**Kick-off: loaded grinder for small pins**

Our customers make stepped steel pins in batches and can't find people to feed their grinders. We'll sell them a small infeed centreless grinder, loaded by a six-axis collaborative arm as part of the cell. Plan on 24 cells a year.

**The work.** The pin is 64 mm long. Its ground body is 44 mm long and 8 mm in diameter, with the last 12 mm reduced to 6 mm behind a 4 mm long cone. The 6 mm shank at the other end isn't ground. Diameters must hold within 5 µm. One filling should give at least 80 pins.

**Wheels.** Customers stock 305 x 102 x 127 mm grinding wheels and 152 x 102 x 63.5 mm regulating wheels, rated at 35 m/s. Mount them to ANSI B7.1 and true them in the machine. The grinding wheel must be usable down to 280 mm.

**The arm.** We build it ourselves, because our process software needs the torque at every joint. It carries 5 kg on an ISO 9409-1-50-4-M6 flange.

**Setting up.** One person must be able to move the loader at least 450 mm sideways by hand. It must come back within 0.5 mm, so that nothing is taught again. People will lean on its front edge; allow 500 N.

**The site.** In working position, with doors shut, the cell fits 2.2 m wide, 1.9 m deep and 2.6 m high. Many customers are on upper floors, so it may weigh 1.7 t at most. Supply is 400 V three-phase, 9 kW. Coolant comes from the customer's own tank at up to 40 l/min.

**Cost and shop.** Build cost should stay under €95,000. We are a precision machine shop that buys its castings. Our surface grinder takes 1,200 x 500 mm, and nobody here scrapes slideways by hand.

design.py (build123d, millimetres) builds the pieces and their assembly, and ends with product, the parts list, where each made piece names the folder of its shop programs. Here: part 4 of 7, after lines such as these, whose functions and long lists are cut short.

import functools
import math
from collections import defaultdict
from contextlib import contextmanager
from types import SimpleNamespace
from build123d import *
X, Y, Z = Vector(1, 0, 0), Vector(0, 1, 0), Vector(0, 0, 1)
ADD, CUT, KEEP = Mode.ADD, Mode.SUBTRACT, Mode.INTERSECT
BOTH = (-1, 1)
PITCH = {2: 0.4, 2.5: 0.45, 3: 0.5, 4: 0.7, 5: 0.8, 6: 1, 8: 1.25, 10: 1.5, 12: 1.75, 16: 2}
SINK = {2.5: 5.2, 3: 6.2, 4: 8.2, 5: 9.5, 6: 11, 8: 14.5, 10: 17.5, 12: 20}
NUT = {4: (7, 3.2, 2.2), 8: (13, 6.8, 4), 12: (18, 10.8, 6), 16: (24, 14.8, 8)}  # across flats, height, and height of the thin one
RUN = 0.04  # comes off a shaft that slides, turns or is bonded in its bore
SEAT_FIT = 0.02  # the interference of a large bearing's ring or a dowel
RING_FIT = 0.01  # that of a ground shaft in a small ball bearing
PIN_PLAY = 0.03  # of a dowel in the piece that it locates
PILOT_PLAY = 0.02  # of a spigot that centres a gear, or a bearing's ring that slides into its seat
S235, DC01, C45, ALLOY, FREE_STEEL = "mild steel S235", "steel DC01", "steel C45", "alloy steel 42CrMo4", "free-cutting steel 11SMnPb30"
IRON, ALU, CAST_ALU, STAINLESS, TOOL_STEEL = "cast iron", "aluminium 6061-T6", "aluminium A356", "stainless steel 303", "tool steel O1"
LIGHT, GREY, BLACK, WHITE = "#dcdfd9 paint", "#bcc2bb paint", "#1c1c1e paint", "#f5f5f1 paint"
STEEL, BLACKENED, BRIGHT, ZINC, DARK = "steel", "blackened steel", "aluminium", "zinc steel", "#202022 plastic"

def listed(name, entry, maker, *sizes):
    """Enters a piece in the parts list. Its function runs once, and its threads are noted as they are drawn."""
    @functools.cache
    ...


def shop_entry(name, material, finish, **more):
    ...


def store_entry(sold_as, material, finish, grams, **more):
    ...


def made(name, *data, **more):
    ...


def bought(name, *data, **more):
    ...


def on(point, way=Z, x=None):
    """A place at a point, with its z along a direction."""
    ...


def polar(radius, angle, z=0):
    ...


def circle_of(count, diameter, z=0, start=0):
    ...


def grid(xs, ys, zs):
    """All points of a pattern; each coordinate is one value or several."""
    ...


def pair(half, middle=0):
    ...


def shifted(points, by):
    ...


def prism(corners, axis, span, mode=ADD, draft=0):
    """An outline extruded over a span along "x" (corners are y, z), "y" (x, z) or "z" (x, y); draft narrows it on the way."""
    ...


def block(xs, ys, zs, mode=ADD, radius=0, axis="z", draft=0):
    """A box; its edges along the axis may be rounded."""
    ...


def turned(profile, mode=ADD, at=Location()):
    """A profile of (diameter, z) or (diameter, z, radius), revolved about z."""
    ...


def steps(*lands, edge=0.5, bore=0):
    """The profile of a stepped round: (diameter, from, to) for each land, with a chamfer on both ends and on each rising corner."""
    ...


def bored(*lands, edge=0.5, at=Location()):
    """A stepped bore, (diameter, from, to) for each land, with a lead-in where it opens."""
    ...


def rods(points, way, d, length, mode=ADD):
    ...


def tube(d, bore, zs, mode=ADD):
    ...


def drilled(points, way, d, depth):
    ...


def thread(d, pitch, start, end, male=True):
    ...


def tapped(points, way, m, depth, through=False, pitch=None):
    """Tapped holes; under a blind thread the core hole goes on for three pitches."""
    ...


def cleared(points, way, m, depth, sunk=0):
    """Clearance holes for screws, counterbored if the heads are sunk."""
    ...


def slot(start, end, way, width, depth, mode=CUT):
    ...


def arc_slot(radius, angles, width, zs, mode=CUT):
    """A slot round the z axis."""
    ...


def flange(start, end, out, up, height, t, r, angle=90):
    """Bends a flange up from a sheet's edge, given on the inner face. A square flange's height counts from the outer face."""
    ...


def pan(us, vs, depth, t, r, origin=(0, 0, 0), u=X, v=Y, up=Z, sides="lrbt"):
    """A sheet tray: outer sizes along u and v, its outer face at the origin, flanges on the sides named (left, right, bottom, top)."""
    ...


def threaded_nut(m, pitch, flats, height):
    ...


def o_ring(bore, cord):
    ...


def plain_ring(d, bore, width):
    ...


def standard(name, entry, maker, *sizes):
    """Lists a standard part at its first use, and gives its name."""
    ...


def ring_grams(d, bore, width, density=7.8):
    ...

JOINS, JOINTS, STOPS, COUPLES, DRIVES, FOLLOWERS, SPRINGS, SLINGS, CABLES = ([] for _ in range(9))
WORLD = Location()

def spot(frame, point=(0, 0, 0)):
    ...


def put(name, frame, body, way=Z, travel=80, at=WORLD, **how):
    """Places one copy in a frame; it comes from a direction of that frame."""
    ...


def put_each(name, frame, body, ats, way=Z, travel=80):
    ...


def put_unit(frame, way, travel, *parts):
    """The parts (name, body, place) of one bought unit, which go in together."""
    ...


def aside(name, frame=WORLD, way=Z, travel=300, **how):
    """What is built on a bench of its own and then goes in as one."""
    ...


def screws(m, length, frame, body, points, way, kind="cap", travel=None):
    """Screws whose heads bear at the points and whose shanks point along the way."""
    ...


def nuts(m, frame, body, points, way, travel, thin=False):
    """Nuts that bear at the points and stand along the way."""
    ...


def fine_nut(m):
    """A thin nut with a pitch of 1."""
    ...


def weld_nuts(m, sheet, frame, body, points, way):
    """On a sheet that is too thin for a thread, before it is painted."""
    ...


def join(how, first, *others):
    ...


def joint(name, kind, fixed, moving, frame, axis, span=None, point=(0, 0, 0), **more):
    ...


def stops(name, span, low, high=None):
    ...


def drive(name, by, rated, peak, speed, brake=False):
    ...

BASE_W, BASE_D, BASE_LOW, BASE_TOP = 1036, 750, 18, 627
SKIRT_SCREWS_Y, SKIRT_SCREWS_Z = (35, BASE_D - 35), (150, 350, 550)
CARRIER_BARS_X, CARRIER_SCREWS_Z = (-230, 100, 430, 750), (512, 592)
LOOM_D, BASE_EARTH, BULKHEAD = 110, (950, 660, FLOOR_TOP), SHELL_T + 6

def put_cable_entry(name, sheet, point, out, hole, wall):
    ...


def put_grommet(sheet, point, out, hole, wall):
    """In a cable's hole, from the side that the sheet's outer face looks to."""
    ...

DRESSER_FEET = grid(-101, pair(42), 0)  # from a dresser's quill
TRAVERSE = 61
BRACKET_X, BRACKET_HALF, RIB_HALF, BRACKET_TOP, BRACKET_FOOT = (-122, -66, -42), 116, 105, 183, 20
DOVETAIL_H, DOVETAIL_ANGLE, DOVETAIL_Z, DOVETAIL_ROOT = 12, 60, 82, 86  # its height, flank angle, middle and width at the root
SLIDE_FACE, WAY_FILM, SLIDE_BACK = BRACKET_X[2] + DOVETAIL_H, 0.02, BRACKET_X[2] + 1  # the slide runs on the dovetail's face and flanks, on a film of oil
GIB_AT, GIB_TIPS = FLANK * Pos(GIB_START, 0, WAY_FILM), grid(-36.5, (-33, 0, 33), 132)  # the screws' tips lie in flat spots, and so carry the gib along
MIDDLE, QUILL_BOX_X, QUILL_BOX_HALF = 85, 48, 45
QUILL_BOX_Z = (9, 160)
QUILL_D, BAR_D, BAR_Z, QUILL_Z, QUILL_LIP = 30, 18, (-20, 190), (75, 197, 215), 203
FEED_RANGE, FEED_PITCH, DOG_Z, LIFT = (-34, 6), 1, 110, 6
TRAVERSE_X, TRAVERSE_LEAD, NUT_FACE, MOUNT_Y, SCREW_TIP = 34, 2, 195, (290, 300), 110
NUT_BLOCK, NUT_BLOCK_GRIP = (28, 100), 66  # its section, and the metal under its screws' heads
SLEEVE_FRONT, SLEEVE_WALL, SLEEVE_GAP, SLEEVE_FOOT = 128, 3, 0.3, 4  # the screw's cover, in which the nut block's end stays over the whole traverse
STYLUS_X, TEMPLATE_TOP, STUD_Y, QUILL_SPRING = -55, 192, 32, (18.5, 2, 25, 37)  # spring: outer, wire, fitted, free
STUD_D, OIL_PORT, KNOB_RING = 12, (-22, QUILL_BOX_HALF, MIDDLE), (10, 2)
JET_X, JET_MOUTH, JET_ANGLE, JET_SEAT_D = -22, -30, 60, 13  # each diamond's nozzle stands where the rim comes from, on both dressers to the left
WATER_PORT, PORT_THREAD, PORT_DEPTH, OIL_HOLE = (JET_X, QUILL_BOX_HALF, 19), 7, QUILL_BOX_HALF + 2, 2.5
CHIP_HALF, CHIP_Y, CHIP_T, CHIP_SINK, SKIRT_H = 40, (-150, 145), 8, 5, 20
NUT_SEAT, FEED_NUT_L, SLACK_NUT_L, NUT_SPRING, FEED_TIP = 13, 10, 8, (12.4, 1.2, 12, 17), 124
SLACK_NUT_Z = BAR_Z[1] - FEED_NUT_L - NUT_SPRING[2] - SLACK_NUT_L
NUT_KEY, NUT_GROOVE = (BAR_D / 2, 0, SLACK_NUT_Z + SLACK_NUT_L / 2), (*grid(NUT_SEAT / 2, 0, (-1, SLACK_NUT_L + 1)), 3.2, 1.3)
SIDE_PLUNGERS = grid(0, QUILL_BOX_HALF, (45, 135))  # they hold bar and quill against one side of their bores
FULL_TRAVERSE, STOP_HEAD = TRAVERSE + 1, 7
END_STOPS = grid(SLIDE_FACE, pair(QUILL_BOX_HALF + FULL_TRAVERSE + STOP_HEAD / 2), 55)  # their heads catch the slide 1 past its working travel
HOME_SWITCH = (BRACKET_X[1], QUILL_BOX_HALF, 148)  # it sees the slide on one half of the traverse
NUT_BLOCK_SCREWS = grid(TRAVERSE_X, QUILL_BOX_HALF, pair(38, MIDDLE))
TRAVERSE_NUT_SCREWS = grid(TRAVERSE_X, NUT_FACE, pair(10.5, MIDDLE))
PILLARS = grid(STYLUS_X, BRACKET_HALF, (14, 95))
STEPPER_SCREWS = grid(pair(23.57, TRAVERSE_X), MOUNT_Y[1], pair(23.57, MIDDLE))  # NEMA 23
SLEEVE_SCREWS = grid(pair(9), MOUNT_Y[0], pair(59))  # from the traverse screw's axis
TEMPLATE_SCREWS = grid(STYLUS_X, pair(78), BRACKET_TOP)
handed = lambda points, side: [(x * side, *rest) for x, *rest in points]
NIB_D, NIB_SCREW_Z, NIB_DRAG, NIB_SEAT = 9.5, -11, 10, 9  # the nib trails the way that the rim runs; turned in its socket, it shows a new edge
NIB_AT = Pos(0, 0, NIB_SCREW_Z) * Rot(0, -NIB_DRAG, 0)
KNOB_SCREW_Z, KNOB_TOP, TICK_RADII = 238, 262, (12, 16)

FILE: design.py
def put_dresser(name, frame, fixed, side):
    turn = frame * Rot(0, 0, 90 - 90 * side)
    across = lambda x: frame * Pos((side - 1) * x, 0, 0)  # for a piece that is symmetric about that x
    slide, shaft, quill, knob, bar = (f"{name} {part}" for part in ("slide", "screw", "quill", "knob", "bar"))
    with aside(f"{name} way", frame, Z, 50):
        put("Dresser bracket", turn, fixed)
        template = put("Template", across(STYLUS_X), fixed, Z, 20)  # both lands lie at the same place along the wheels
        screws(4, 10, turn, fixed, shifted(TEMPLATE_SCREWS, (0, 0, 4)), -Z)
        with aside(slide, frame, -Y, 2 * BRACKET_HALF):
            housing = put("Quill housing" if side > 0 else "Regulating quill housing", frame, slide)
            put("Oil elbow", frame, slide, Y, 10, on(*handed([OIL_PORT], side), Y, Z))
            put("Coolant union", frame, slide, Y, 10, on(WATER_PORT, Y))
            put("Diamond nozzle", frame, slide, -Z, 10, Pos(JET_X, 0, 0))
            skirt = SKIRT_H * (side < 0)
            if skirt:
                put("Dresser skirt", frame, slide, -Z, 45, Pos(0, 0, QUILL_BOX_Z[0] - skirt))
            under = frame * Pos(0, 0, QUILL_BOX_Z[0] - skirt - CHIP_T)
            put("Chip plate", under, slide, -Z, 45)
            screws(8, 35 if skirt else 16, under, slide, grid(0, pair(STUD_Y), CHIP_SINK), Z, "button")
        put("Gib", turn, slide, -Y * side, 2 * BRACKET_HALF, GIB_AT)
        screws(5, 25, turn, slide, shifted(GIB_TIPS, (0, 0, 25)), -Z, "set", 32)
        end_stops = screws(4, 8, turn, fixed, END_STOPS, -X)[::side]
        drive_side = across(TRAVERSE_X)
        put("Nut block", drive_side, slide, Y, 20)
        screws(8, 80, drive_side, slide, shifted(NUT_BLOCK_SCREWS, (0, NUT_BLOCK_GRIP, 0)), -Y, travel=170)
        put_each("Motor pillar", frame, fixed, [on(p, Y) for p in handed(PILLARS, side)], Y, 20)
        put("Stepper plate", frame, fixed, Y, 20, Pos(0, sum(MOUNT_Y) * (side < 0), 0) * Rot(0, 0, 90 - 90 * side))
        screws(8, 25, frame, fixed, [(x * side, MOUNT_Y[1], z) for x, _, z in PILLARS], -Y)
        line = drive_side * on((TRAVERSE_X, MOUNT_Y[1], MIDDLE), Y)
        motor, screw, nut = put_unit(line, Z, 200, ("Stepper", fixed, WORLD), ("Traverse screw", shaft, WORLD), ("Traverse nut", slide, WORLD))
        screws(3, 10, drive_side, slide, shifted(TRAVERSE_NUT_SCREWS, (0, 4, 0)), -Y)
        screws(4, 14, drive_side, fixed, shifted(STEPPER_SCREWS, (0, 5, 0)), -Y)
        axis = drive_side * Pos(TRAVERSE_X, 0, MIDDLE)
        for half in (axis, axis * Rot(0, 180, 0)):
            put("Screw cover", half, fixed, -X, 20)
        screws(4, 12, axis, fixed, shifted(SLEEVE_SCREWS, (0, -SLEEVE_FOOT, 0)), Y)
    screws(8, 30, turn, fixed, shifted(DRESSER_FEET, (0, 0, BRACKET_FOOT - 1)), -Z)

    with aside(quill, frame, Z, 250):
        diamond_bar = put("Diamond bar", frame, bar)
        slack_nut = put("Slack nut", frame, bar, Z, 35, Pos(0, 0, SLACK_NUT_Z))
        screws(3, 3, frame, bar, [(NUT_SEAT / 2 - NUT_GROOVE[3] + 3.1, 0, NUT_KEY[2])], -X, "set")  # it keeps the slack nut from turning
        put("Nut spring", frame, bar, Z, 25, Pos(0, 0, SLACK_NUT_Z + SLACK_NUT_L))
        feed_nut = put("Feed nut", frame, bar, Z, 20)
        put("Diamond", frame * NIB_AT, bar, -Z, 25)
        screws(4, 4, frame, bar, [(0, -NIB_D / 2 - 4, NIB_SCREW_Z)], Y, "set")
        feed_screw = put("Feed screw", frame, knob, Z, 75)
        sleeve = put("Quill", frame, quill, Z, 180)
        dog = screws(5, 8, frame, quill, [(0.25 - QUILL_D / 2, 0, DOG_Z)], X, "set")[0]
        arm = put("Follower arm", turn, quill, Z, 55)
        put("Lift lever", turn, quill, X, 25, on((0, 0, 206), X))
        with aside(f"{name} stylus", turn, Z, 30):
            stylus = put("Stylus", turn, quill, at=Pos(STYLUS_X, 0, 0))
            nuts(8, turn, quill, [(STYLUS_X, 0, QUILL_Z[2] + NUT[8][2])], -Z, 30, thin=True)
        ring = standard("Knob ring", {"bought": "ORING {}x{}".format(*KNOB_RING)}, o_ring, *KNOB_RING)
        drag = put(ring, turn, knob, Z, 35, Pos(0, 0, QUILL_Z[2] + 0.4 * KNOB_RING[1]))
        put("Feed knob", turn, knob, Z, 35)
        screws(5, 8, turn, knob, [(13 - RUN / 2, 0, KNOB_SCREW_Z)], -X, "set")
    join("glue", diamond_bar, feed_nut)  # retaining compound
    for (_, _, z), d in zip(SIDE_PLUNGERS, (BAR_D, QUILL_D)):
        put("Side plunger", frame, slide, Y, 60, on((0, (d - RUN) / 2, z), Y))
    switch = turn * on((0, *HOME_SWITCH[1:]), X)
    put("Home switch", switch, fixed, -Z, 50)
    put(fine_nut(8), switch, fixed, -Z, 20, Pos(0, 0, HOME_SWITCH[0] - NUT[8][2]))
    spring = put("Quill spring", frame, quill, Z, 10, Pos(0, STUD_Y, QUILL_Z[2]))
    stud = put("Spring stud", frame, slide, Z, 95, Pos(0, STUD_Y, 0))

    joint(f"{name} traverse", "slide", fixed, slide, frame, Y, pair(FULL_TRAVERSE), (SLIDE_FACE * side, 0, DOVETAIL_Z))
    stops(f"{name} traverse", pair(FULL_TRAVERSE), *[(housing, screw_head) for screw_head in end_stops])
    joint(shaft, "hinge", fixed, shaft, line, Z)
    COUPLES.append({"follows": shaft, "drive": f"{name} traverse", "ratio": -360 / TRAVERSE_LEAD, "between": [screw, nut], "unit": True})
    drive(f"{name} traverse", (motor, screw), 300, 600, 40)
    joint(f"{name} lift", "slide", slide, quill, frame, Z, (0, LIFT), (0, 0, MIDDLE))
    stops(f"{name} lift", (0, LIFT), (stylus, template), (arm, stud))
    FOLLOWERS.append({"joint": f"{name} lift", "between": [stylus, template], "toward": -1})
    SPRINGS.append({"copy": spring, "from": [quill, spot(frame, (0, STUD_Y, QUILL_Z[2]))], "to": [slide, spot(frame, (0, STUD_Y, QUILL_Z[2] + QUILL_SPRING[2]))]})
    # The feed follows the wheel's wear over the whole traverse; with a new wheel it is free only beside it
    joint(f"{name} feed", "slide", quill, bar, frame, Z, FEED_RANGE, (0, 0, DOG_Z), after={f"{name} traverse": -TRAVERSE})
    stops(f"{name} feed", FEED_RANGE, (dog, diamond_bar))
    joint(knob, "hinge", quill, knob, frame, Z, [-360 * v / FEED_PITCH for v in FEED_RANGE[::-1]], (0, 0, QUILL_Z[2]), after={f"{name} traverse": -TRAVERSE}, holds_by=[drag, sleeve])
    COUPLES.extend({"follows": f"{name} feed", "drive": knob, "ratio": -FEED_PITCH / 360, "between": [threaded, feed_screw]} for threaded in (feed_nut, slack_nut))


# ================================================================ Cabinet

CAB_X, CAB_SEAM, CAB_Y, CAB_Z, CAB_T = (-470, -160), -195, (0, 900), (665, 1700), 2
DOOR_X, DOOR_LOW, DOOR_SWING = -492, 650, 223
SKIRT_T = 4
SKIRT_CORNERS = [(-458, CAB_Z[0] - 8), (-458, 326), (-279, 36), (-53, 36), (-8, 88), (-8, CAB_Z[0] - 8)]
CAB_SCREWS_X = (-430, -230)
GRILLE, GRILLE_HOLE, FAN_AT, OUTLET_AT = 205, 177, (-360, 0, 1503), (DOOR_X, 600, 830)
GRILLE_SCREWS = grid(pair(95), pair(95), 0)
BUTTON_HOLE, STOP_AT, ISOLATOR_AT, LATCH_AT = 22.3, (-342, 0, 1162), (DOOR_X, 215, 1555), (DOOR_X, 50, 1180)
LIGHT_AT, HANDLE_AT, HANDLE_SPAN = (-366, 150, CAB_Z[1]), (-276, 175, CAB_Z[1]), 150
HINGE_AT, HINGE_Z = (-471, CAB_Y[1] + 8), (800, 1520)
BOARD_X, MOUNTING_T, STAND_LENGTH = -202, 5, 35  # the mounting panel's face
STANDS = grid(CAB_X[1], (70, 830), (750, 1620))
RAILS_Z, RAIL_Y, HAT = (1560, 960), (130, 830), 7.5
GLAND_HOLE, BUNDLE_HOLE, LEADS_HOLE = (-300, 375, CAB_Z[0]), (CAB_X[1], 560, 1060), (-280, 0, 610)
BUNDLE_D, LEADS_D = 70, 40
EARTH_STUD, DOOR_EARTH = (-260, 780, CAB_Z[0] + CAB_T), (DOOR_X + CAB_T, 790, 1150)
JAMB, SEAL_W, SEAL_T, SEAL_SQUEEZE = 24, 14, 8, 0.3  # the frame round the door's opening, and the foam on the door
OPENING_Y, OPENING_Z = (CAB_Y[0] + CAB_T, CAB_Y[1] - CAB_T), (CAB_Z[0] + CAB_T, CAB_Z[1] - CAB_T)
DOOR_LEADS_X, DOOR_LEADS, LEAD_CLAMPS_Y = -455, {-9: 14, 9: 12}, (400, 760)  # the mains' leads on the door: height and diameter
AIR_AT = (-385, BASE_D - SKIRT_T, 420)
AIR_NUTS, BAR_NUTS = shifted(grid(pair(32), SKIRT_T, 0), AIR_AT), grid(CARRIER_BARS_X[0], SKIRT_T, CARRIER_SCREWS_Z)
cabinet_nuts = lambda y: grid(CAB_SCREWS_X, y, CAB_Z[0] - SKIRT_T)
FAN_PLACE, OUTLET_PLACE = on(FAN_AT, -Y), on(OUTLET_AT, -X, -Y)

# Switchgear: name, what it is sold as, width, height, depth, grams, colour, and where each copy sits (y, z)
ON_PANEL = [("Line filter", "three-phase line filter 30 A", 70, 230, 80, 1500, ZINC, [(750, 1270)]),
            ("Inverter", "inverter 400 V 5.5 kW with aluminium heat sink, fan and safe torque off", 140, 260, 170, 3800, "#3a3c3f plastic", [(610, 1270)]),
            ("Servo drive", "servo drive 400 V 1 kW with safe torque off", 60, 170, 160, 1400, "#d8d8d2 plastic", [(470, 1270), (390, 1270)]),
            ("Stepper drive", "stepper drive 24 V 4 A", 36, 118, 76, 300, DARK, [(300, 1270), (240, 1270)]),
            ("Braking resistor", "braking resistor 100 ohm, for 6 kJ a stop, with thermal switch", 60, 240, 30, 750, BRIGHT, [(150, 1270)])]
ON_RAIL = [("Breaker", "three-pole circuit breaker C25", 54, 85, 70, 380, "#e4e4de plastic", [(300, RAILS_Z[0])]),
           ("Branch breaker", "three-pole circuit breaker C10", 54, 85, 70, 380, "#e4e4de plastic", [(360, RAILS_Z[0]), (630, RAILS_Z[0])]),
           ("Contactor", "three-pole contactor 25 A, coil 24 V", 45, 85, 92, 420, "#55585c plastic", [(440, RAILS_Z[0]), (490, RAILS_Z[0])]),
           ("Power supply", "rail power supply 24 V 20 A 480 W, fused", 85, 125, 125, 1500, ZINC, [(720, RAILS_Z[0])]),
           ("Safety relay", "two-channel safety relay 24 V 8 A with monitored reset, four instant and two delayed contacts", 45, 100, 115, 200, "#f3cc08 plastic", [(570, RAILS_Z[0])]),
           ("Motion controller", "motion controller with I/O, 24 V 30 W", 190, 100, 80, 900, "#3a3c3f plastic", [(280, RAILS_Z[1])]),
           ("Terminal row", "row of rail terminals with earth terminal, 32 A", 260, 55, 45, 700, "#9a9d9f plastic", [(620, RAILS_Z[1])])]
lug_points = lambda height: grid(0, 0, pair(height / 2 + 8))


def skirt(front):
    """A bracket on the base's left wall, under one end of the cabinet."""
    face, way = (0, Y) if front else (BASE_D, -Y)
    inner = face + way.Y * SKIRT_T
    prism(SKIRT_CORNERS, "y", (face, inner))
    flange((-458, inner, CAB_Z[0] - 8), (CAB_X[1], inner, CAB_Z[0] - 8), Z, way, 55, SKIRT_T, SKIRT_T)
    flange((-8, inner, 100), (-8, inner, 620), X, way, 55, SKIRT_T, SKIRT_T)
    cleared(grid(0, SKIRT_SCREWS_Y[not front], SKIRT_SCREWS_Z), -X, 8, SKIRT_T)
    cleared(cabinet_nuts(SKIRT_SCREWS_Y[not front]), Z, 8, SKIRT_T)


@made("Front bracket", S235, GREY)
def make_front_bracket():
    with BuildPart() as bracket:
        skirt(True)
        cleared(BAR_NUTS, -Y, 8, SKIRT_T)
        drilled([LEADS_HOLE], Y, LEADS_D, SKIRT_T)
    return bracket.part


@made("Rear bracket", S235, GREY)
def make_rear_bracket():
    with BuildPart() as bracket:
        skirt(False)
        cleared(AIR_NUTS, -Y, 5, SKIRT_T)
    return bracket.part


def grille_opening(place):
    with Locations(place):
        Box(GRILLE_HOLE, GRILLE_HOLE, 2 * CAB_T, mode=CUT)
    cleared([spot(place, p) for p in GRILLE_SCREWS], -Plane(place).z_dir, 4, CAB_T)


@made("Cabinet front", DC01, LIGHT)
def make_cabinet_front():
    """The front end and the roof."""
    with BuildPart() as wall:
        t, left, top = CAB_T, CAB_X[0], CAB_Z[1] - 2 * CAB_T
        block((left, CAB_SEAM), (0, t), (CAB_Z[0] + t, top))
        flange((left, t, top), (CAB_SEAM, t, top), Z, Y, CAB_Y[1] - t, t, t)
        grille_opening(FAN_PLACE)
        drilled([STOP_AT], Y, BUTTON_HOLE, t)
        drilled([LIGHT_AT], -Z, BUTTON_HOLE, t)
        cleared(shifted(grid(0, pair(HANDLE_SPAN / 2), 0), HANDLE_AT), -Z, 8, t)
    return wall.part


@made("Cabinet rear", DC01, LIGHT)
def make_cabinet_rear():
    """The rear end and the floor."""
    with BuildPart() as wall:
        t, left, low, face = CAB_T, CAB_X[0], CAB_Z[0] + 2 * CAB_T, CAB_Y[1] - CAB_T
        block((CAB_X[0] - 1, CAB_SEAM), (face, CAB_Y[1]), (low, CAB_Z[1]))
        flange((left, face, low), (CAB_SEAM, face, low), -Z, -Y, CAB_Y[1], t, t)
        cleared(grid(CAB_SCREWS_X, SKIRT_SCREWS_Y, CAB_Z[0]), Z, 8, t)
        drilled([GLAND_HOLE], Z, LOOM_D, t)
    return wall.part


@made("Cabinet back", DC01, LIGHT)
def make_cabinet_back():
    with BuildPart() as back:
        pan(CAB_Y, CAB_Z, CAB_X[1] - CAB_SEAM, CAB_T, CAB_T, (CAB_X[1], 0, 0), Y, Z, -X)
        cleared(STANDS, -X, 8, CAB_T)
        drilled([BUNDLE_HOLE], -X, BUNDLE_D, CAB_T)
    return back.part


@made("Cabinet door", DC01, LIGHT)
def make_cabinet_door():
    with BuildPart() as door:
        pan(CAB_Y, (DOOR_LOW, CAB_Z[1]), 20, CAB_T, CAB_T, (DOOR_X, 0, 0), Y, Z, X)
        grille_opening(OUTLET_PLACE)
        drilled([ISOLATOR_AT, LATCH_AT], X, BUTTON_HOLE, CAB_T)
    return door.part


def make_frame_strip(length, relief):
    """Along x, with the cabinet's wall at y = 0; its lip presses into the door's seal."""
    with BuildPart() as jamb:
        root, lip = JAMB - 2 * CAB_T, CAB_X[0] - DOOR_X - SEAL_T * (1 - SEAL_SQUEEZE)
        block(pair(length / 2), (0, root), (-CAB_T, 0))
        flange(*grid(pair(length / 2 - relief), root, 0), Y, Z, lip, CAB_T, CAB_T)
    return jamb.part


listed("Door jamb", shop_entry("Door jamb", DC01, LIGHT), make_frame_strip, OPENING_Z[1] - OPENING_Z[0] - 2 * CAB_T, 2)
listed("Door sill", shop_entry("Door sill", DC01, LIGHT), make_frame_strip, OPENING_Y[1] - OPENING_Y[0] - 2 * JAMB, 0)


@bought("Door seal", "self-adhesive door gasket 14 x 8, closed-cell", "foam EPDM", "black rubber", 60)
def make_door_seal():
    with BuildPart() as seal:
        for inset, mode in zip(pair(SEAL_W / 2, JAMB - CAB_T / 2), (ADD, CUT)):
            block((DOOR_X + CAB_T, DOOR_X + CAB_T + SEAL_T), *[(low + inset, high - inset) for low, high in (OPENING_Y, OPENING_Z)], mode)
    return seal.part


@bought("Lead clamp", "twin cable clamp 14 and 12 on a weld plate", "steel", ZINC, 60)
def make_lead_clamp():
    with BuildPart() as clamp:
        block((DOOR_X + CAB_T, DOOR_LEADS_X + 13), pair(10), pair(22), radius=2, axis="x")
        for z, d in DOOR_LEADS.items():
            drilled([(DOOR_LEADS_X, -10, z)], Y, d, 20)
    return clamp.part


DOOR_HINGE = "weld-on lift-off hinge 16 x 80"


@bought("Hinge pin", DOOR_HINGE, "steel", LIGHT, 85)
def make_hinge_pin():
    with BuildPart() as half:
        turned(steps((16, -40, 0), (7, 0, 30)))
        block((1, 8), (-8, -2), (-40, -0.5))
    return half.part


@bought("Hinge eye", DOOR_HINGE, "steel", LIGHT, 60)
def make_hinge_eye():
    with BuildPart() as half:
        turned(steps((16, 0, 40)))
        block((-12, -2), (-8, -2), (0.5, 40))
        drilled([(0, 0, 0)], Z, 7.1, 32)
    return half.part


DOOR_LOCK = "quarter-turn cabinet lock with friction detent"


@bought("Lock barrel", DOOR_LOCK, "zinc", LIGHT, 45)
def make_lock_barrel():
    with BuildPart() as barrel:
        turned(steps((22, -23, 0), (28, 0, 3), bore=10.1))
        arc_slot(8, (0, 90), 2.42, (-23, -20))
        thread(22, 1.5, (0, 0, -23), (0, 0, 0))
    return barrel.part


@bought("Lock spindle", DOOR_LOCK, "zinc", ZINC, 14)
def make_lock_spindle():
    with BuildPart() as spindle:
        turned(steps((20, -24, -23), (10, -23, 3), edge=0))
        rods([(8, 0, -23)], Z, 2.4, 2.5)
        block(pair(3.5), pair(3.5), (3, 5))
        tapped([(0, 0, -24)], Z, 5, 10)
    return spindle.part


@bought("Lock tongue", "ramped tongue 45 for a cabinet lock", "steel", ZINC, 30)
def make_lock_tongue():
    with BuildPart() as tongue:
        slot((0, 0, -30.5), (32, 0, -30.5), Z, 18, 6.5, ADD)
        crown = tongue.faces().sort_by(Axis.Z)[-1]
        chamfer(crown.edges(), 7, 3.5, reference=crown)  # the ramp round its tip draws the door onto the seal
        turned(steps((16, -28, -24)))
        cleared([(0, 0, -30.5)], Z, 5, 6.5, 3.5)
    return tongue.part


listed("Panel nut", store_entry("panel nut M22 x 1.5", "brass", "nickel", 8), threaded_nut, 22, 1.5, 27, 4)


def make_grille(fan):
    with BuildPart() as grille:
        block(pair(GRILLE / 2), pair(GRILLE / 2), (0, 20), radius=4)
        chamfer(grille.faces().sort_by(Axis.Z)[-1].edges(), 3)
        for row in range(11):
            y = 14.5 * row - 70
            prism([(-80, y + 4), (0, y - 2), (80, y + 4), (80, y + 9), (0, y + 3), (-80, y + 9)], "z", (0, 20), CUT)  # louvres
        for x in (*pair(9, -60), *pair(9, 60)):  # drain slots
            block(pair(8, x), (-95, -91), (12, 20), CUT)
        block(pair(24), (92, 97), (17, 20), CUT, 2)  # a finger's grip, to open it
        block(pair(88), pair(88), (-70 if fan else -12, 0))
        drilled([(0, 0, 0)], -Z, 150, 70 if fan else 12)
        tapped(GRILLE_SCREWS, Z, 4, 10)
    return grille.part


listed("Filter fan", store_entry("filter fan 205 x 205, 24 V 15 W", "ABS", "#e3e5e0 plastic", 900), make_grille, True)
listed("Outlet grille", store_entry("outlet filter grille 205 x 205", "ABS", "#e3e5e0 plastic", 350), make_grille, False)


STRAP_DROP = 11


def operator_body(*head):
    """The front of a 22 mm control, with its threaded barrel."""
    turned([(0, -18), (22, -18), (22, 0), *head, (0, head[-1][1])])
    thread(22, 1.5, (0, 0, -18), (0, 0, 0))


def make_operator(*head):
    with BuildPart() as operator:
        operator_body(*head)
    return operator.part


@bought("Isolator handle", "rotary isolator handle, lockable", "plastic", "#c0281e plastic", 45)
def make_isolator_handle():
    with BuildPart() as handle:
        operator_body((64, 0), (64, 12), (56, 22), (50, 24))
        prism([(-26, 20), (26, 20), (24, 42, 5), (-24, 42, 5)], "y", pair(8))  # the grip
        drilled([(12, -8, 33)], Y, 8, 16)  # for a padlock
    return handle.part


@bought("Isolator plate", "isolator backing collar 88", "plastic", "#e0b90c plastic", 40)
def make_isolator_plate():
    with BuildPart() as collar:
        turned([(BUTTON_HOLE, 0), (88, 0), (88, 20, 3), (66, 20), (66, 8), (BUTTON_HOLE, 8)])
    return collar.part


@bought("Data socket", "USB panel socket 22 mm with cap on a strap", "plastic", DARK, 45)
def make_data_socket():
    with BuildPart() as socket:
        operator_body((30, 0), (30, 5), (24, 5), (24, 6), (27, 6), (27, 18), (23, 20))
        with Locations(on((0, STRAP_DROP, 17), X)):
            Torus(13, 1.5)
    return socket.part


MUSHROOM = ((29.5, 0), (29.5, 11), (24, 11), (24, 20), (40, 22), (40, 33), (32, 39))
for name, sold_as, colour, head in (("Stop button", "emergency stop button 22 mm, 40 mm head, twist release", "#c0281e plastic", MUSHROOM + ((30, 39), (30, 38), (22, 38), (22, 35), (16, 35), (12, 37))),
                                    ("Reset button", "industrial push button 22 mm, momentary, flush", "#127a48 plastic", ((29.5, 0), (29.5, 11), (24, 11), (22, 12))),
                                    ("Retract button", "mushroom push button 22 mm, 40 mm head", "#f3cc08 plastic", MUSHROOM[:3] + ((24, 14), (40, 16), (40, 24), (30, 29)))):
    listed(name, store_entry(sold_as, "plastic", colour, 45), make_operator, *head)


def make_switch_block(size, depth):
    """Screws onto an operator's barrel from behind the panel."""
    with BuildPart() as contacts:
        block(pair(size / 2), pair(size / 2), (-depth, 0), radius=3)
        drilled([(0, 0, 0)], -Z, 22, 19)
        thread(22, 1.5, (0, 0, 0), (0, 0, -19), male=False)
    return contacts.part


listed("Contact block", store_entry("contact block for 22 mm controls, 2 NC or 1 NO, 24 V 3 A", "plastic", DARK, 35), make_switch_block, 34, 45)
listed("Isolator", store_entry("three-pole isolator switch 400 V 40 A", "plastic", "#55585c plastic", 260), make_switch_block, 60, 70)
listed("Stop plate", store_entry("emergency stop backing plate 60", "plastic", "#f3cc08 plastic", 4), plain_ring, 60, BUTTON_HOLE, 2)


@bought("Legend plate", "legend plate 55 x 65 for 22 mm controls", "plastic", "#26242f plastic", 4)
def make_legend_plate():
    with BuildPart() as plate:
        block(pair(27.5), (-36, 29), (0, 1), radius=2)
        drilled([(0, 0, 0)], Z, BUTTON_HOLE, 1)
    return plate.part


TOWER, TOWER_D, POLE, TIER = "stack light 62, red, blue and green, 24 V 6 W, on a pole", 62, 344, 55


@bought("Light pole", TOWER, "aluminium", LIGHT, 150)
def make_light_pole():
    with BuildPart() as pole:
        turned(steps((22, -14, 0), (25, 0, POLE), bore=16))
        thread(22, 1.5, (0, 0, -14), (0, 0, 0))
    return pole.part


def make_tier(height, edge):
    with BuildPart() as tier:
        turned(steps((TOWER_D, 0, height), edge=edge))
    return tier.part


TIERS = [("Light base", DARK, 70), ("Green lens", "#0d5a34 plastic", TIER - 9), ("Light collar", DARK, 9), ("Blue lens", "#1d1f8a plastic", TIER - 9),
         ("Light collar", DARK, 9), ("Red lens", "#6d1422 plastic", TIER - 9), ("Light collar", DARK, 9)]
for name, colour, height in TIERS:
    listed(name, store_entry(TOWER, "PC", colour, height), make_tier, height, 4 if height > TIER else 1)


@bought("Cabinet handle", "bridge handle 150, cast", "aluminium", "#77787a paint", 350)
def make_cabinet_handle():
    with BuildPart() as handle:
        prism([(-34, 0), (34, 0), (19, 72, 10), (-19, 72, 10)], "y", pair(HANDLE_SPAN / 2 + 14))
        block(pair(40), pair(HANDLE_SPAN / 2 - 14), (-20, 48), CUT, 14, "x")
        tapped(grid(0, pair(HANDLE_SPAN / 2), 0), Z, 8, 16)
    return handle.part


listed("Panel standoff", store_entry("hexagon standoff M8 x 35, tapped through", "steel", ZINC, 30), threaded_nut, 8, PITCH[8], 13, STAND_LENGTH)
RAIL_FIXINGS = grid(BOARD_X, (RAIL_Y[0] + 15, RAIL_Y[1] - 15), RAILS_Z)


@made("Mounting panel", "aluminium 5052-H32", BRIGHT)
def make_mounting_panel():
    with BuildPart() as panel:
        block((BOARD_X, BOARD_X + MOUNTING_T), (45, 855), (725, 1645), radius=6, axis="x")
        cleared([(BOARD_X, y, z) for _, y, z in STANDS], X, 8, MOUNTING_T)
        drilled([(BOARD_X, *BUNDLE_HOLE[1:])], X, BUNDLE_D + 10, MOUNTING_T)
        tapped(RAIL_FIXINGS + [p for _, _, _, height, *_, places in ON_PANEL for y, z in places for p in shifted(lug_points(height), (BOARD_X, y, z))], X, 5, MOUNTING_T, True)
    return panel.part


@bought("Mounting rail", "top-hat rail 35 x 7.5 x 700", "steel", ZINC, 230)
def make_mounting_rail():
    with BuildPart() as rail:
        side = [(0, 13.5), (-6.5, 13.5), (-6.5, 17.5), (-7.5, 17.5), (-7.5, 12.5), (-1, 12.5)]
        prism(side + [(x, -z) for x, z in side[::-1]], "y", RAIL_Y)
        cleared([(0, y, 0) for _, y, _ in RAIL_FIXINGS[::2]], -X, 5, 1)
    return rail.part


def make_switchgear(width, height, depth, on_rail):
    """A case with a terminal ledge above and below, and lugs or a rail clip."""
    with BuildPart() as case:
        block((-0.7 * depth, -HAT * on_rail), pair(width / 2), pair(height / 2))
        block((-depth, -0.7 * depth), pair(width / 2), pair(0.3 * height))
        if on_rail:
            for side in BOTH:  # the two catches
                catch = [(-6.45, 17.55), (-6.45, 17), (-4.5, 17.8), (-4.5, 19), (-HAT - 12, 19), (-HAT - 12, 17.55)]
                block((-HAT - 12, -HAT), pair(width / 2), sorted((16.5 * side, 20.5 * side)), CUT)
                prism([(x, z * side) for x, z in catch], "y", pair(width / 2))
        else:
            block((-3, 0), pair(12), pair(height / 2 + 15))
            cleared(lug_points(height), -X, 5, 3)
    return case.part


for group in (ON_PANEL, ON_RAIL):
    for name, sold_as, width, height, depth, grams, colour, _ in group:
        listed(name, store_entry(sold_as, "aluminium" if colour == BRIGHT else "plastic", colour, grams), make_switchgear, width, height, depth, group is ON_RAIL)


@bought("Air regulator", "air filter regulator G1/4 with gauge and bracket", "aluminium", "#9a9d98 paint", 520)
def make_air_regulator():
    with BuildPart() as regulator:
        block(pair(40), (-3, 0), pair(16))
        block(pair(24), (-56, -3), pair(24), radius=4)
        turned([(0, -115), (12, -115), (12, -98), (40, -90), (40, 45), (46, 45), (46, 78), (40, 84), (0, 84)], at=Pos(0, -30, 0))
        rods([(0, -56, 0)], -Y, 42, 20)
        cleared(grid(pair(32), 0, 0), -Y, 5, 3)
    return regulator.part


def put_control(name, place, body, wall, behind="Contact block", plate=None, plate_t=0):
    """A 22 mm control through a wall whose outer face is z = 0 of its place."""
    if plate:
        put(plate, place, body, Z, 10)
    put(name, place, body, Z, 30 + plate_t, Pos(0, 0, plate_t))
    return put(behind, place, body, -Z, 30, Pos(0, 0, -wall - 4 * (behind == "Panel nut")))


def put_grille(name, place, body):
    put(name, place, body, Z, 80)
    screws(4, 10, place, body, shifted(GRILLE_SCREWS, (0, 0, -CAB_T)), Z)


def put_cabinet():
    for name, y, m, points in zip(("Front bracket", "Rear bracket"), SKIRT_SCREWS_Y, (8, 5), (BAR_NUTS, AIR_NUTS)):
        with aside(name.lower(), WORLD, -X, 30):
            bracket = put(name, WORLD, "frame")
            weld_nuts(8, bracket, WORLD, "frame", cabinet_nuts(y), -Z)
            weld_nuts(m, bracket, WORLD, "frame", points, Y)
        screws(8, 20, WORLD, "frame", grid(-SKIRT_T, y, SKIRT_SCREWS_Z), X)
    put_grommet("Front bracket-1", LEADS_HOLE, -Y, LEADS_D, SKIRT_T)
    put("Air regulator", Pos(*AIR_AT), "frame", -Y, 20)
    screws(5, 12, Pos(*AIR_AT), "frame", grid(pair(32), -3, 0), Y)
    with aside("cabinet", WORLD, -X, 340):
        rear, front, back = put("Cabinet rear", WORLD, "frame"), put("Cabinet front", WORLD, "frame", -Y, 40), put("Cabinet back", WORLD, "frame", X, 20)
        join("weld", rear, front, back)  # TIG seams, ground flush
        join("weld", front, back)
        join("weld", put("Earth stud", WORLD, "frame", Z, 10, Pos(*EARTH_STUD)), rear)
        (y0, y1), (z0, z1) = OPENING_Y, OPENING_Z
        for name, wall, y, z, along in (("Door jamb", front, y0, (z0 + z1) / 2, Z), ("Door jamb", rear, y1, (z0 + z1) / 2, -Z), ("Door sill", rear, (y0 + y1) / 2, z0, -Y), ("Door sill", front, (y0 + y1) / 2, z1, Y)):
            join("weld", wall, put(name, WORLD, "frame", -X, 20, on((CAB_X[0], y, z), -X, along)))
        put_cable_entry("Bundle entry", back, BUNDLE_HOLE, X, BUNDLE_D, CAB_T)
        put_cable_entry("Cabinet entry", rear, GLAND_HOLE, -Z, LOOM_D, CAB_T)
        put_each("Panel standoff", WORLD, "frame", [on((x - CAB_T, y, z), -X) for x, y, z in STANDS], -X, 320)
        screws(8, 16, WORLD, "frame", STANDS, -X, "button")
        with aside("switchgear", WORLD, -X, 320):
            put("Mounting panel", WORLD, "frame")
            rails = dict(zip(RAILS_Z, put_each("Mounting rail", WORLD, "frame", [Pos(BOARD_X, 0, z) for z in RAILS_Z], -X, 10)))
            for name, *_, places in ON_RAIL:
                for y, z in places:
                    join("snap", put(name, WORLD, "frame", -X, 20, Pos(BOARD_X, y, z)), rails[z])
            screws(5, 8, WORLD, "frame", shifted(RAIL_FIXINGS, (-1, 0, 0)), X, "button")
            for name, _, _, height, *_, places in ON_PANEL:
                put_each(name, WORLD, "frame", [Pos(BOARD_X, y, z) for y, z in places], -X, 20)
                screws(5, 8, WORLD, "frame", [p for y, z in places for p in shifted(lug_points(height), (BOARD_X - 3, y, z))], X)
        screws(8, 16, WORLD, "frame", [(BOARD_X, y, z) for _, y, z in STANDS], X)
        put_grille("Filter fan", FAN_PLACE, "frame")
        put_control("Stop button", on(STOP_AT, -Y), "frame", CAB_T, plate="Stop plate", plate_t=2)
        heights = [POLE + sum(t[2] for t in TIERS[:k]) for k in range(len(TIERS))]
        put_unit(Pos(*LIGHT_AT), Z, 20, ("Light pole", "frame", WORLD), *[(t[0], "frame", Pos(0, 0, z)) for t, z in zip(TIERS, heights)])
        put("Panel nut", Pos(*LIGHT_AT), "frame", -Z, 15, Pos(0, 0, -CAB_T - 4))
        put("Cabinet handle", Pos(*HANDLE_AT), "frame", Z, 20)
        screws(8, 16, Pos(*HANDLE_AT), "frame", grid(0, pair(HANDLE_SPAN / 2), -CAB_T), Z, travel=80)
    screws(8, 16, WORLD, "frame", grid(CAB_SCREWS_X, SKIRT_SCREWS_Y, CAB_Z[0] + CAB_T), -Z, travel=80)

    lock = on(LATCH_AT, -X, -Y)
    with aside("door", WORLD, None, path=[[0, 20, 0], [-150, 0, 0]]):
        door = put("Cabinet door", WORLD, "door")
        hinges = [put_unit(Pos(*HINGE_AT, z), Y, 20, ("Hinge pin", "frame", WORLD), ("Hinge eye", "door", WORLD)) for z in HINGE_Z]
        join("weld", put("Earth stud", WORLD, "door", X, 25, on(DOOR_EARTH, X)), door)
        join("weld", door, *put_each("Lead clamp", WORLD, "door", [Pos(0, y, ISOLATOR_AT[2]) for y in LEAD_CLAMPS_Y], X, 25))
        join("glue", door, put("Door seal", WORLD, "door", X, 25))
        put_grille("Outlet grille", OUTLET_PLACE, "door")
        put_control("Isolator handle", on(ISOLATOR_AT, -X), "door", CAB_T, "Isolator", "Isolator plate", 8)
        barrel, spindle = put_unit(lock, Z, 35, ("Lock barrel", "door", WORLD), ("Lock spindle", "latch", WORLD))
        put("Panel nut", lock, "door", -Z, 30, Pos(0, 0, -CAB_T - 4))
        put("Lock tongue", lock, "latch", -Z, 10)
        screws(5, 10, lock, "latch", [(0, 0, -27)], Z)
    # The hinges are welded on the bare sheets; the door is then lifted off, coated, given its seal and fittings and hung again
    for pin, eye in hinges:
        join("weld", rear, pin)
        join("weld", door, eye)
    joint("latch", "hinge", "door", "latch", lock, Z, (0, 90), holds_by=[barrel, spindle])
    stops("latch", (0, 90), (barrel, spindle))
    joint("door", "hinge", "frame", "door", WORLD, -Z, (0, DOOR_SWING), (*HINGE_AT, HINGE_Z[0]), after={"latch": 90})
    stops("door", (0, DOOR_SWING), (door, front), (door, rear))


# ================================================================ The arm

SHOULDER_HEIGHT, UPPER_ARM, FOREARM, WRIST_OFFSET, FLANGE_REACH = 161, 280, 280, 111, 123
UPPER_OFFSET = 150  # the upper arm stands beside the plane of J1
SEAM = {1: 82, 2: 74, 3: 80, 4: 72, 5: 55, 6: 74}  # from the corner of the link that holds each joint's drive (J4: from the elbow)
SEAM_GAP, SEAL_ROOM = 0.5, 5
LINK_WALL, COVER_WALL, OUTPUT_WALL, SEAT_WALL = 4, 2.5, 8, 11
COVER_CUT, COVER_SCREW_ANGLE, COVER_SCREW_INSET = 14, 55, 5.5
RING_WIDTH = {4: 20, 6: 14}
ARM_FOOT, ARM_FOOT_PCD, ARM_NECK = 120, 104, 94
HUB_D, TOOL_D, TOOL_T, TOOL_PCD, TOOL_PILOT = 81, 63, 7, 50, 31.5  # ISO 9409-1-50-4-M6
BRAKE_FLANGE, BRAKE_LENGTH, BRAKE_D, ROTOR_TAIL = 3, 11, 50, 25
BOARD_D, BOARD_BORE, BOARD_T, BOARD_PCD, BOARD_STAND, BOARD_NOTCH = 50, 16, 1.6, 42, 7, (19, 5)
CODE_D, CODE_BORE, CODE_T, READ_HEIGHT = 34.5, 20, 1.7, 0.9  # the encoder's ring runs 0.4 over the chips that read it
CARRIER_FLOOR, SENSOR_RIM, SENSOR_FOOT, REGISTER_H, HEAD_ROOM = 9, 3, 4, 1.5, 3.2
PLUG_X, PLUG_Y, PLUG_H = 12.5, (-22.6, -12.6), 8


def joint_size(**sizes):
    """The sizes of a joint, and its levels along z: 0 is the output face, and the drive lies below it."""
    s = SimpleNamespace(**sizes)
    s.seat = -s.bearing_w - SENSOR_RIM
    s.gear = -s.bearing_w - s.cup  # rear face of the circular spline
    s.stack = s.gear - CARRIER_FLOOR - 1 - s.winding  # front face of the stator's stack
    s.back = s.stack - s.stack_w - s.winding - 1
    s.tail = s.back - BRAKE_LENGTH - 4
    s.board = s.back - BRAKE_LENGTH - BOARD_STAND
    s.face = s.board - BOARD_T
    s.brake_pcd = (s.gear_d + s.motor) / 2
    s.seal_z = -s.seal[2] / 2  # the seal lies on the outer ring, and its lip runs on the output
    s.output_d = s.seal[0]
    return s


# Three sizes of joint, each used twice
LARGE = joint_size(name="Large", radius=55, bearing_d=100, bearing_w=14, seat_pcd=93, seat_screws=12, seal=(65, 100, 10), output_pcd=52, output_m=5, frame="25 high-torque", ratio=160,
                   gear_screws=16, gear_d=85, gear_w=10, gear_pcd=75, register=69, cup=34, teeth_d=63.5, boss=40, shaft=20, boss_pcd=30, boss_m=5, nest=(17, 23), way=14, seats=(4.8, 8),
                   front=(30, 42), motor=70, stack_w=10, winding=5, gap_d=51, rotor=40, motor_nm=0.75, gear_nm=87, brake_nm=1.5, rated=86, peak=180)
MEDIUM = joint_size(name="Medium", radius=49, bearing_d=87, bearing_w=13, seat_pcd=79, seat_screws=8, seal=(55, 90, 8), output_pcd=42, output_m=5, frame="20 high-torque", ratio=160,
                    gear_screws=12, gear_d=70, gear_w=7.5, gear_pcd=62, register=56, cup=29, teeth_d=50.8, boss=32, shaft=16, boss_pcd=24, boss_m=4, nest=(15, 21), way=12, seats=(3.8, 6),
                    front=(25, 37), motor=60, stack_w=10, winding=4.5, gap_d=43, rotor=33, motor_nm=0.5, gear_nm=52, brake_nm=0.8, rated=52, peak=120)

SMALL = joint_size(name="Small", radius=43, bearing_d=75, bearing_w=12, seat_pcd=68, seat_screws=8, seal=(45, 75, 8), output_pcd=34, output_m=4, frame="17 short", ratio=100,
                   gear_screws=6, gear_d=60, gear_w=6.5, gear_pcd=54, register=48, cup=15, teeth_d=43.2, boss=28, shaft=13.5, boss_pcd=21, boss_m=3, nest=(12, 18), way=9, seats=(2.5, 4),
                   front=(20, 32), motor=50, stack_w=8, winding=4, gap_d=35, rotor=26, motor_nm=0.25, gear_nm=16, brake_nm=0.5, rated=16, peak=37)
OUTPUT_SCREWS, CUP_HOLES, CUP_DOWEL, CLOCK_D, EARTH_M = 6, 10, (4, 10), 5, 2.5
CUP_PLAY = 0.05  # of the two dowels in the flexspline, which the shaft alone centres
OUTPUT_INSIDE, SENSOR_ANGLE, EARTH_ANGLE = SEAL_ROOM + SEAM_GAP + OUTPUT_WALL, 210, 90
seat_points = lambda s, z: circle_of(s.seat_screws, s.seat_pcd, z, 180 / s.seat_screws)
output_points = lambda s, z: circle_of(OUTPUT_SCREWS, s.output_pcd, z)
gear_points = lambda s, z: circle_of(s.gear_screws, s.gear_pcd, z, SENSOR_ANGLE - 180 / s.gear_screws)  # the sensor's leads pass between two
cup_dowels = lambda s, z: circle_of(2, s.boss_pcd, z)
cup_points = lambda s, z: [p for k, p in enumerate(circle_of(CUP_HOLES, s.boss_pcd, z)) if k % (CUP_HOLES // 2)]
clock_point = lambda s, z: polar(s.output_pcd / 2, 30, z)  # a dowel clocks each link on its output ring
brake_points = lambda s, z: circle_of(3, s.brake_pcd, z, 30)
board_points = lambda z: circle_of(3, BOARD_PCD, z, 90)
motor_lead = lambda s, z: polar(s.motor / 2 - 3.5, 0, z)
sensor_lead = lambda s, z: polar(s.brake_pcd / 2, SENSOR_ANGLE, z)
drive_earth = lambda s, z: polar(s.brake_pcd / 2, EARTH_ANGLE, z)
output_earth = lambda s, z: polar(s.output_pcd / 2, EARTH_ANGLE, z)  # in the links that hold no drive
pilot_d = lambda s: s.shaft + 6


def output_holes(s, at, earthed):
    """In the wall that is screwed to a joint's output ring: pilot, screws, dowel and the earth wire's screw."""
    placed, up = lambda points: [spot(at, p) for p in points], Plane(at).z_dir
    for point, d in (((0, 0, 0), pilot_d(s)), (clock_point(s, 0), CLOCK_D + PIN_PLAY)):
        turned([(0, 0), (d + 1, 0), (d, 0.5), (d, OUTPUT_INSIDE + 1), (0, OUTPUT_INSIDE + 1)], CUT, at * Pos(*point))
    cleared(placed(output_points(s, 0)), up, s.output_m, OUTPUT_INSIDE + 1)
    if earthed:
        cleared(placed([output_earth(s, 0)]), up, EARTH_M, OUTPUT_INSIDE - OUTPUT_WALL)
        tapped(placed([output_earth(s, OUTPUT_INSIDE - OUTPUT_WALL)]), up, EARTH_M, OUTPUT_WALL + 1, True)


def make_output_shaft(s):
    """Lines the joint for the cables; its head centres the next link."""
    with BuildPart() as shaft:
        seat = -s.bearing_w - 3
        turned(steps((s.nest[0] + RING_FIT, s.tail, s.tail + 4), (s.shaft - 0.4, s.tail + 4, seat), (s.shaft + SEAT_FIT, seat, 0), (pilot_d(s) - RUN, 0, 4), edge=0.3))
        bored((s.way, s.tail, 4), edge=0.3)
    return shaft.part


def make_rotor_shaft(s):
    with BuildPart() as shaft:
        rear = s.stack - s.stack_w
        turned(steps((ROTOR_TAIL - RUN, s.tail, rear), (s.rotor - RUN, rear, s.stack), (s.rotor + 3, s.stack, s.stack + 3), (s.front[0] + 3, s.stack + 3, s.gear - 7), (s.front[0] + RING_FIT, s.gear - 7, s.gear + s.gear_w), edge=0.3))
        bored((s.nest[1] + RUN, s.tail, s.tail + 4), (s.shaft + 1.5, s.tail + 4, s.gear + s.gear_w), edge=0.2)
    return shaft.part


def make_motor_carrier(s):
    """Its spigot centres the circular spline on the rotor's bearing."""
    with BuildPart() as carrier:
        turned(steps((s.gear_d, s.back, s.gear), (s.register - PILOT_PLAY, s.gear, s.gear + REGISTER_H), edge=0.3))
        drilled([(0, 0, s.gear)], Z, s.teeth_d + 1.5, REGISTER_H)
        bored((s.motor + RUN, s.back, s.stack), (s.motor - 2.4, s.stack, s.gear - CARRIER_FLOOR), (s.front[1] - 3, s.gear - CARRIER_FLOOR, s.gear - 7), (s.front[1] + RUN, s.gear - 7, s.gear), edge=0.3)
        tapped(gear_points(s, s.gear), -Z, 3, 7)
        tapped(brake_points(s, s.back) + [drive_earth(s, s.back)], Z, 2.5, 6)
        drilled([sensor_lead(s, s.back)], Z, 3, s.gear - s.back)
    return carrier.part


def make_output_ring(s):
    with BuildPart() as ring:
        turned(steps((s.output_d, -s.bearing_w, 0), bore=s.shaft))
        tapped(output_points(s, 0), -Z, s.output_m, 8)
        tapped(cup_points(s, -s.bearing_w), Z, s.boss_m, 8)
        drilled(cup_dowels(s, -s.bearing_w), Z, CUP_DOWEL[0] - SEAT_FIT, 7)
        drilled([clock_point(s, 0)], -Z, CLOCK_D - SEAT_FIT, 7)
    return ring.part


def make_outer_ring(s):
    with BuildPart() as ring:
        turned(steps((s.bearing_d - PILOT_PLAY, -s.bearing_w, s.seal_z - HEAD_ROOM), (s.seat_pcd - SINK[3], s.seal_z - HEAD_ROOM, s.seal_z), edge=0.3, bore=s.output_d + 0.6))
        cleared(seat_points(s, s.seal_z), -Z, 3, s.bearing_w)
    return ring.part


def make_torque_sensor(s):
    """A rim in the housing's seat and a hub that centres the circular spline, joined by spokes with two separate gauge bridges."""
    with BuildPart() as sensor:
        top, foot = -s.bearing_w, s.gear + s.gear_w
        turned([(s.teeth_d + 3, foot), (s.gear_d, foot), (s.gear_d, s.seat), (s.bearing_d - 0.6, s.seat), (s.bearing_d - PILOT_PLAY, s.seat + 0.3), (s.bearing_d - PILOT_PLAY, top), (s.gear_d + 1, top), (s.gear_d + 1, top - 0.5), (s.teeth_d + 3, top - 0.5)])
        drilled([(0, 0, foot)], Z, s.register, REGISTER_H + 0.2)
        drilled(gear_points(s, foot + SENSOR_FOOT), Z, 6.6, s.cup)
        cleared(gear_points(s, foot), Z, 3, SENSOR_FOOT)
        cleared(seat_points(s, top), -Z, 3, SENSOR_RIM)
    return sensor.part


def make_circular_spline(s):
    with BuildPart() as ring:
        top = s.gear + s.gear_w
        turned(steps((s.gear_d, s.gear, top), (s.register - PILOT_PLAY, top, top + REGISTER_H), edge=0.3, bore=s.teeth_d + 0.8))
        drilled([(0, 0, s.gear)], Z, s.register, REGISTER_H + 0.2)
        cleared(gear_points(s, s.gear), Z, 3, s.gear_w)
        drilled([sensor_lead(s, s.gear)], Z, 3, s.gear_w)
    return ring.part


def make_flexspline(s):
    with BuildPart() as cup:
        top = -s.bearing_w
        turned([(s.shaft, top), (s.boss, top), (s.boss, top - 1.5), (s.teeth_d + 0.4, top - 1.5), (s.teeth_d + 0.4, s.gear + 0.5), (s.teeth_d - 1, s.gear + 0.5),
                (s.teeth_d - 1, top - 2.2), (s.boss, top - 2.2), (s.boss, top - 3), (s.shaft, top - 3)])
        cleared(cup_points(s, top), -Z, s.boss_m, 3)
        drilled(cup_dowels(s, top), -Z, CUP_DOWEL[0] + CUP_PLAY, 3)
    return cup.part


def make_wave_generator(s):
    with BuildPart() as plug:
        bore, hub = s.front[0] + RING_FIT - SEAT_FIT, s.front[0] + 4
        turned([(bore, s.gear), (hub, s.gear), (hub, s.gear + 1), (s.teeth_d - 1.4, s.gear + 1), (s.teeth_d - 1.4, s.gear + s.gear_w), (bore, s.gear + s.gear_w)])
    return plug.part


def make_stator(s):
    with BuildPart() as stator:
        tube(s.motor, s.gap_d, (s.stack - s.stack_w, s.stack))
        tube(s.motor - 4.4, s.gap_d + 1.5, (s.stack - s.stack_w - s.winding, s.stack + s.winding))
    return stator.part


def make_rotor(s):
    with BuildPart() as rotor:
        tube(s.gap_d - 1.2, s.rotor, (s.stack - s.stack_w, s.stack))
    return rotor.part


def make_brake_body(s):
    with BuildPart() as brake:
        end = s.back - BRAKE_LENGTH
        turned(steps((BRAKE_D - 1, end, s.back - BRAKE_FLANGE), (s.gear_d, s.back - BRAKE_FLANGE, s.back), edge=0.3))
        bored((ROTOR_TAIL + 1, end, s.back - 4), (BRAKE_D - 9, s.back - 4, s.back), edge=0)
        cleared(brake_points(s, s.back) + [drive_earth(s, s.back)], -Z, 2.5, BRAKE_FLANGE)
        drilled([motor_lead(s, s.back)], -Z, 5, BRAKE_LENGTH)
        drilled([sensor_lead(s, s.back)], -Z, 3, BRAKE_FLANGE)
        tapped(board_points(end), Z, 2.5, 5.2)
    return brake.part


def make_brake_disc(s):
    with BuildPart() as disc:
        tube(BRAKE_D - 10, ROTOR_TAIL, (s.back - 3.7, s.back - 0.3))
    return disc.part


for size in (LARGE, MEDIUM, SMALL):
    for part, material, finish, maker in (("output shaft", STAINLESS, STEEL, make_output_shaft), ("rotor shaft", C45, STEEL, make_rotor_shaft), ("motor carrier", ALU, BRIGHT, make_motor_carrier)):
        listed(f"{size.name} {part}", shop_entry(f"{size.name} {part}", material, finish), maker, size)
    crossed = f"crossed roller bearing with bolt holes {size.shaft} x {size.bearing_d} x {size.bearing_w}"
    reducer = f"hollow-shaft strain wave reducer, size {size.frame}, {size.ratio} to 1, {size.gear_nm} N m"
    motor = f"frameless torque motor {size.motor} x {size.stack_w}, bore {size.rotor}, {size.motor_nm} N m, 100 V 3 A"
    brake = f"hollow spring-applied brake {size.brake_nm} N m, 24 V"
    for part, sold_as, material, finish, grams, maker in (
            ("output ring", crossed, "bearing steel", STEEL, ring_grams(size.output_d, size.shaft, size.bearing_w, 7), make_output_ring),
            ("outer ring", crossed, "bearing steel", STEEL, ring_grams(size.bearing_d, size.output_d, size.bearing_w - 4, 7), make_outer_ring),
            ("torque sensor", f"two-channel joint torque sensor {size.peak} N m", "aluminium", "#3a5f9a paint", ring_grams(size.gear_d, size.teeth_d, size.cup, 2.2), make_torque_sensor),
            ("circular spline", reducer, "alloy steel", STEEL, ring_grams(size.gear_d, size.teeth_d, size.gear_w, 7), make_circular_spline),
            ("flexspline", reducer, "alloy steel", STEEL, ring_grams(size.teeth_d, size.teeth_d - 2.5, size.cup), make_flexspline),
            ("wave generator", reducer, "alloy steel", STEEL, ring_grams(size.teeth_d, size.front[0], size.gear_w, 6), make_wave_generator),
            ("stator", motor, "steel and copper", "copper", ring_grams(size.motor, size.gap_d, size.stack_w + size.winding, 6.5), make_stator),
            ("rotor", motor, "steel with magnets", "nickel", ring_grams(size.gap_d, size.rotor, size.stack_w, 7), make_rotor),
            ("brake", brake, "steel", BLACKENED, ring_grams(size.gear_d, ROTOR_TAIL, 4), make_brake_body),
            ("brake disc", brake, "steel", STEEL, 15, make_brake_disc)):
        listed(f"{size.name} {part}", store_entry(sold_as, material, finish, grams), maker, size)


listed("Cup dowel", store_entry("hardened dowel pin {} m6 x {}, ISO 8734".format(*CUP_DOWEL), "steel", STEEL, 1), plain_ring, CUP_DOWEL[0], 0, CUP_DOWEL[1])


@bought("Encoder ring", "axial nonius encoder ring 34.5 x 20, 32 and 31 pole pairs, on a hub", "steel with magnetic rubber", BLACKENED, 12)
def make_encoder_ring():
    """Its hub sits on the rotor's tail, and its two tracks face the board."""
    with BuildPart() as ring:
        turned(steps((CODE_D, -CODE_T, 0), (ROTOR_TAIL + 4, 0, 3), edge=0.2, bore=CODE_BORE))
        drilled([(0, 0, 0)], Z, ROTOR_TAIL, 3)
    return ring.part


@bought("Motor plug", "keyed in-line plug and socket, six poles, 250 V 8.5 A, with adhesive holder", "PA6", "white plastic", 3)
def make_motor_plug():
    """Joins a joint's lead straight to the motor's three phases and the brake, so that the board carries none of their current."""
    with BuildPart() as plug:
        block(pair(PLUG_X), PLUG_Y, (-PLUG_H, 0), radius=1)
    return plug.part


@bought("Board spacer", "spacer sleeve 2.7 x 5 x 7", "PA6", "white plastic", 0.1)
def make_board_spacer():
    return plain_ring(5, 2.7, BOARD_STAND)


@made("Joint board", "FR4", "green plastic")
def make_joint_board():
    with BuildPart() as board:
        tube(BOARD_D, BOARD_BORE, (0, BOARD_T))
        drilled(board_points(0), Z, 2.7, BOARD_T)
        slot((-BOARD_NOTCH[0] - BOARD_NOTCH[1] / 2, 0, 0), (-BOARD_D, 0, 0), Z, BOARD_NOTCH[1], BOARD_T)  # the motor's leads pass here
    return board.part


# The links lie in their xy plane, which is the parting of their moulds. A corner has a centre, and for each
# of its two legs a direction, a radius, and radii further along it; "inner" and "outer" round its two sides.

def corner(centre, a, b, inner, outer):
    return SimpleNamespace(centre=Vector(centre), legs=(a, b), inner=inner, outer=outer, out=-(a[0] + b[0]).normalized())


def leg_radius(leg, along):
    rows = [(-math.inf, leg[1]), *leg[2:]]
    for (s0, r0), (s1, r1) in zip(rows[1:], rows[2:]):
        if s0 <= along <= s1:
            t = (along - s0) / (s1 - s0)
            return r0 + (r1 - r0) * t * t * (3 - 2 * t)
    return rows[-1][1] if along > rows[-1][0] else leg[1]


def link_section(c, along, wall):
    """The elliptic section at a distance from a corner (negative on its first leg). The sections fan out round the bend."""
    leg, other = c.legs if along < 0 else c.legs[::-1]
    d, fan = abs(along), 2 * (other[1] + 0.25 * c.inner)
    ease, rim = math.sin(math.pi / 2 * min(d / fan, 1)), []
    for side, bend in ((1, c.inner), (-1, c.outer)):
        start, arc = bend + side * other[1], bend * math.pi / 4
        run = d + (arc - start) * ease
        turn = max(arc - run, 0) / bend
        ahead = start + max(run - arc, 0) - (bend + side * wall) * math.sin(turn)
        across = bend + side * leg_radius(leg, ahead) - (bend + side * wall) * math.cos(turn)
        rim.append(c.centre + leg[0] * ahead + other[0] * across)
    t = min(max((along + 40) / 80, 0), 1)
    height = c.legs[0][1] + (c.legs[1][1] - c.legs[0][1]) * t * t * (3 - 2 * t) + leg_radius(leg, d) - leg[1] - wall
    return rim[1], rim[0], height


def link_loft(link, wall):
    """A link's skin, or with a wall the room inside it, running on past both ends."""
    sections = []
    for c, (start, end) in zip(link.corners, link.spans):
        count = round((end - start) / 11)
        sections += [link_section(c, start + (end - start) * k / count, wall) for k in range(bool(sections), count + 1)]
    wires = []
    for outer, inner, height in sections:
        middle, across = (outer + inner) / 2, (inner - outer) / 2
        turn = math.pi / 12
        rim = lambda k: middle + across * math.cos(k * turn) + Z * height * math.sin(k * turn)
        way = lambda k: (Z * height * math.cos(k * turn) - across * math.sin(k * turn)) * turn
        wires.append(Wire([Edge.make_spline([rim(first + k) for k in range(7)], [way(first), way(first + 6)], parameters=list(range(7)), scale=False) for first in (0, 6, 12, 18)]))
    return Solid.make_loft(wires)
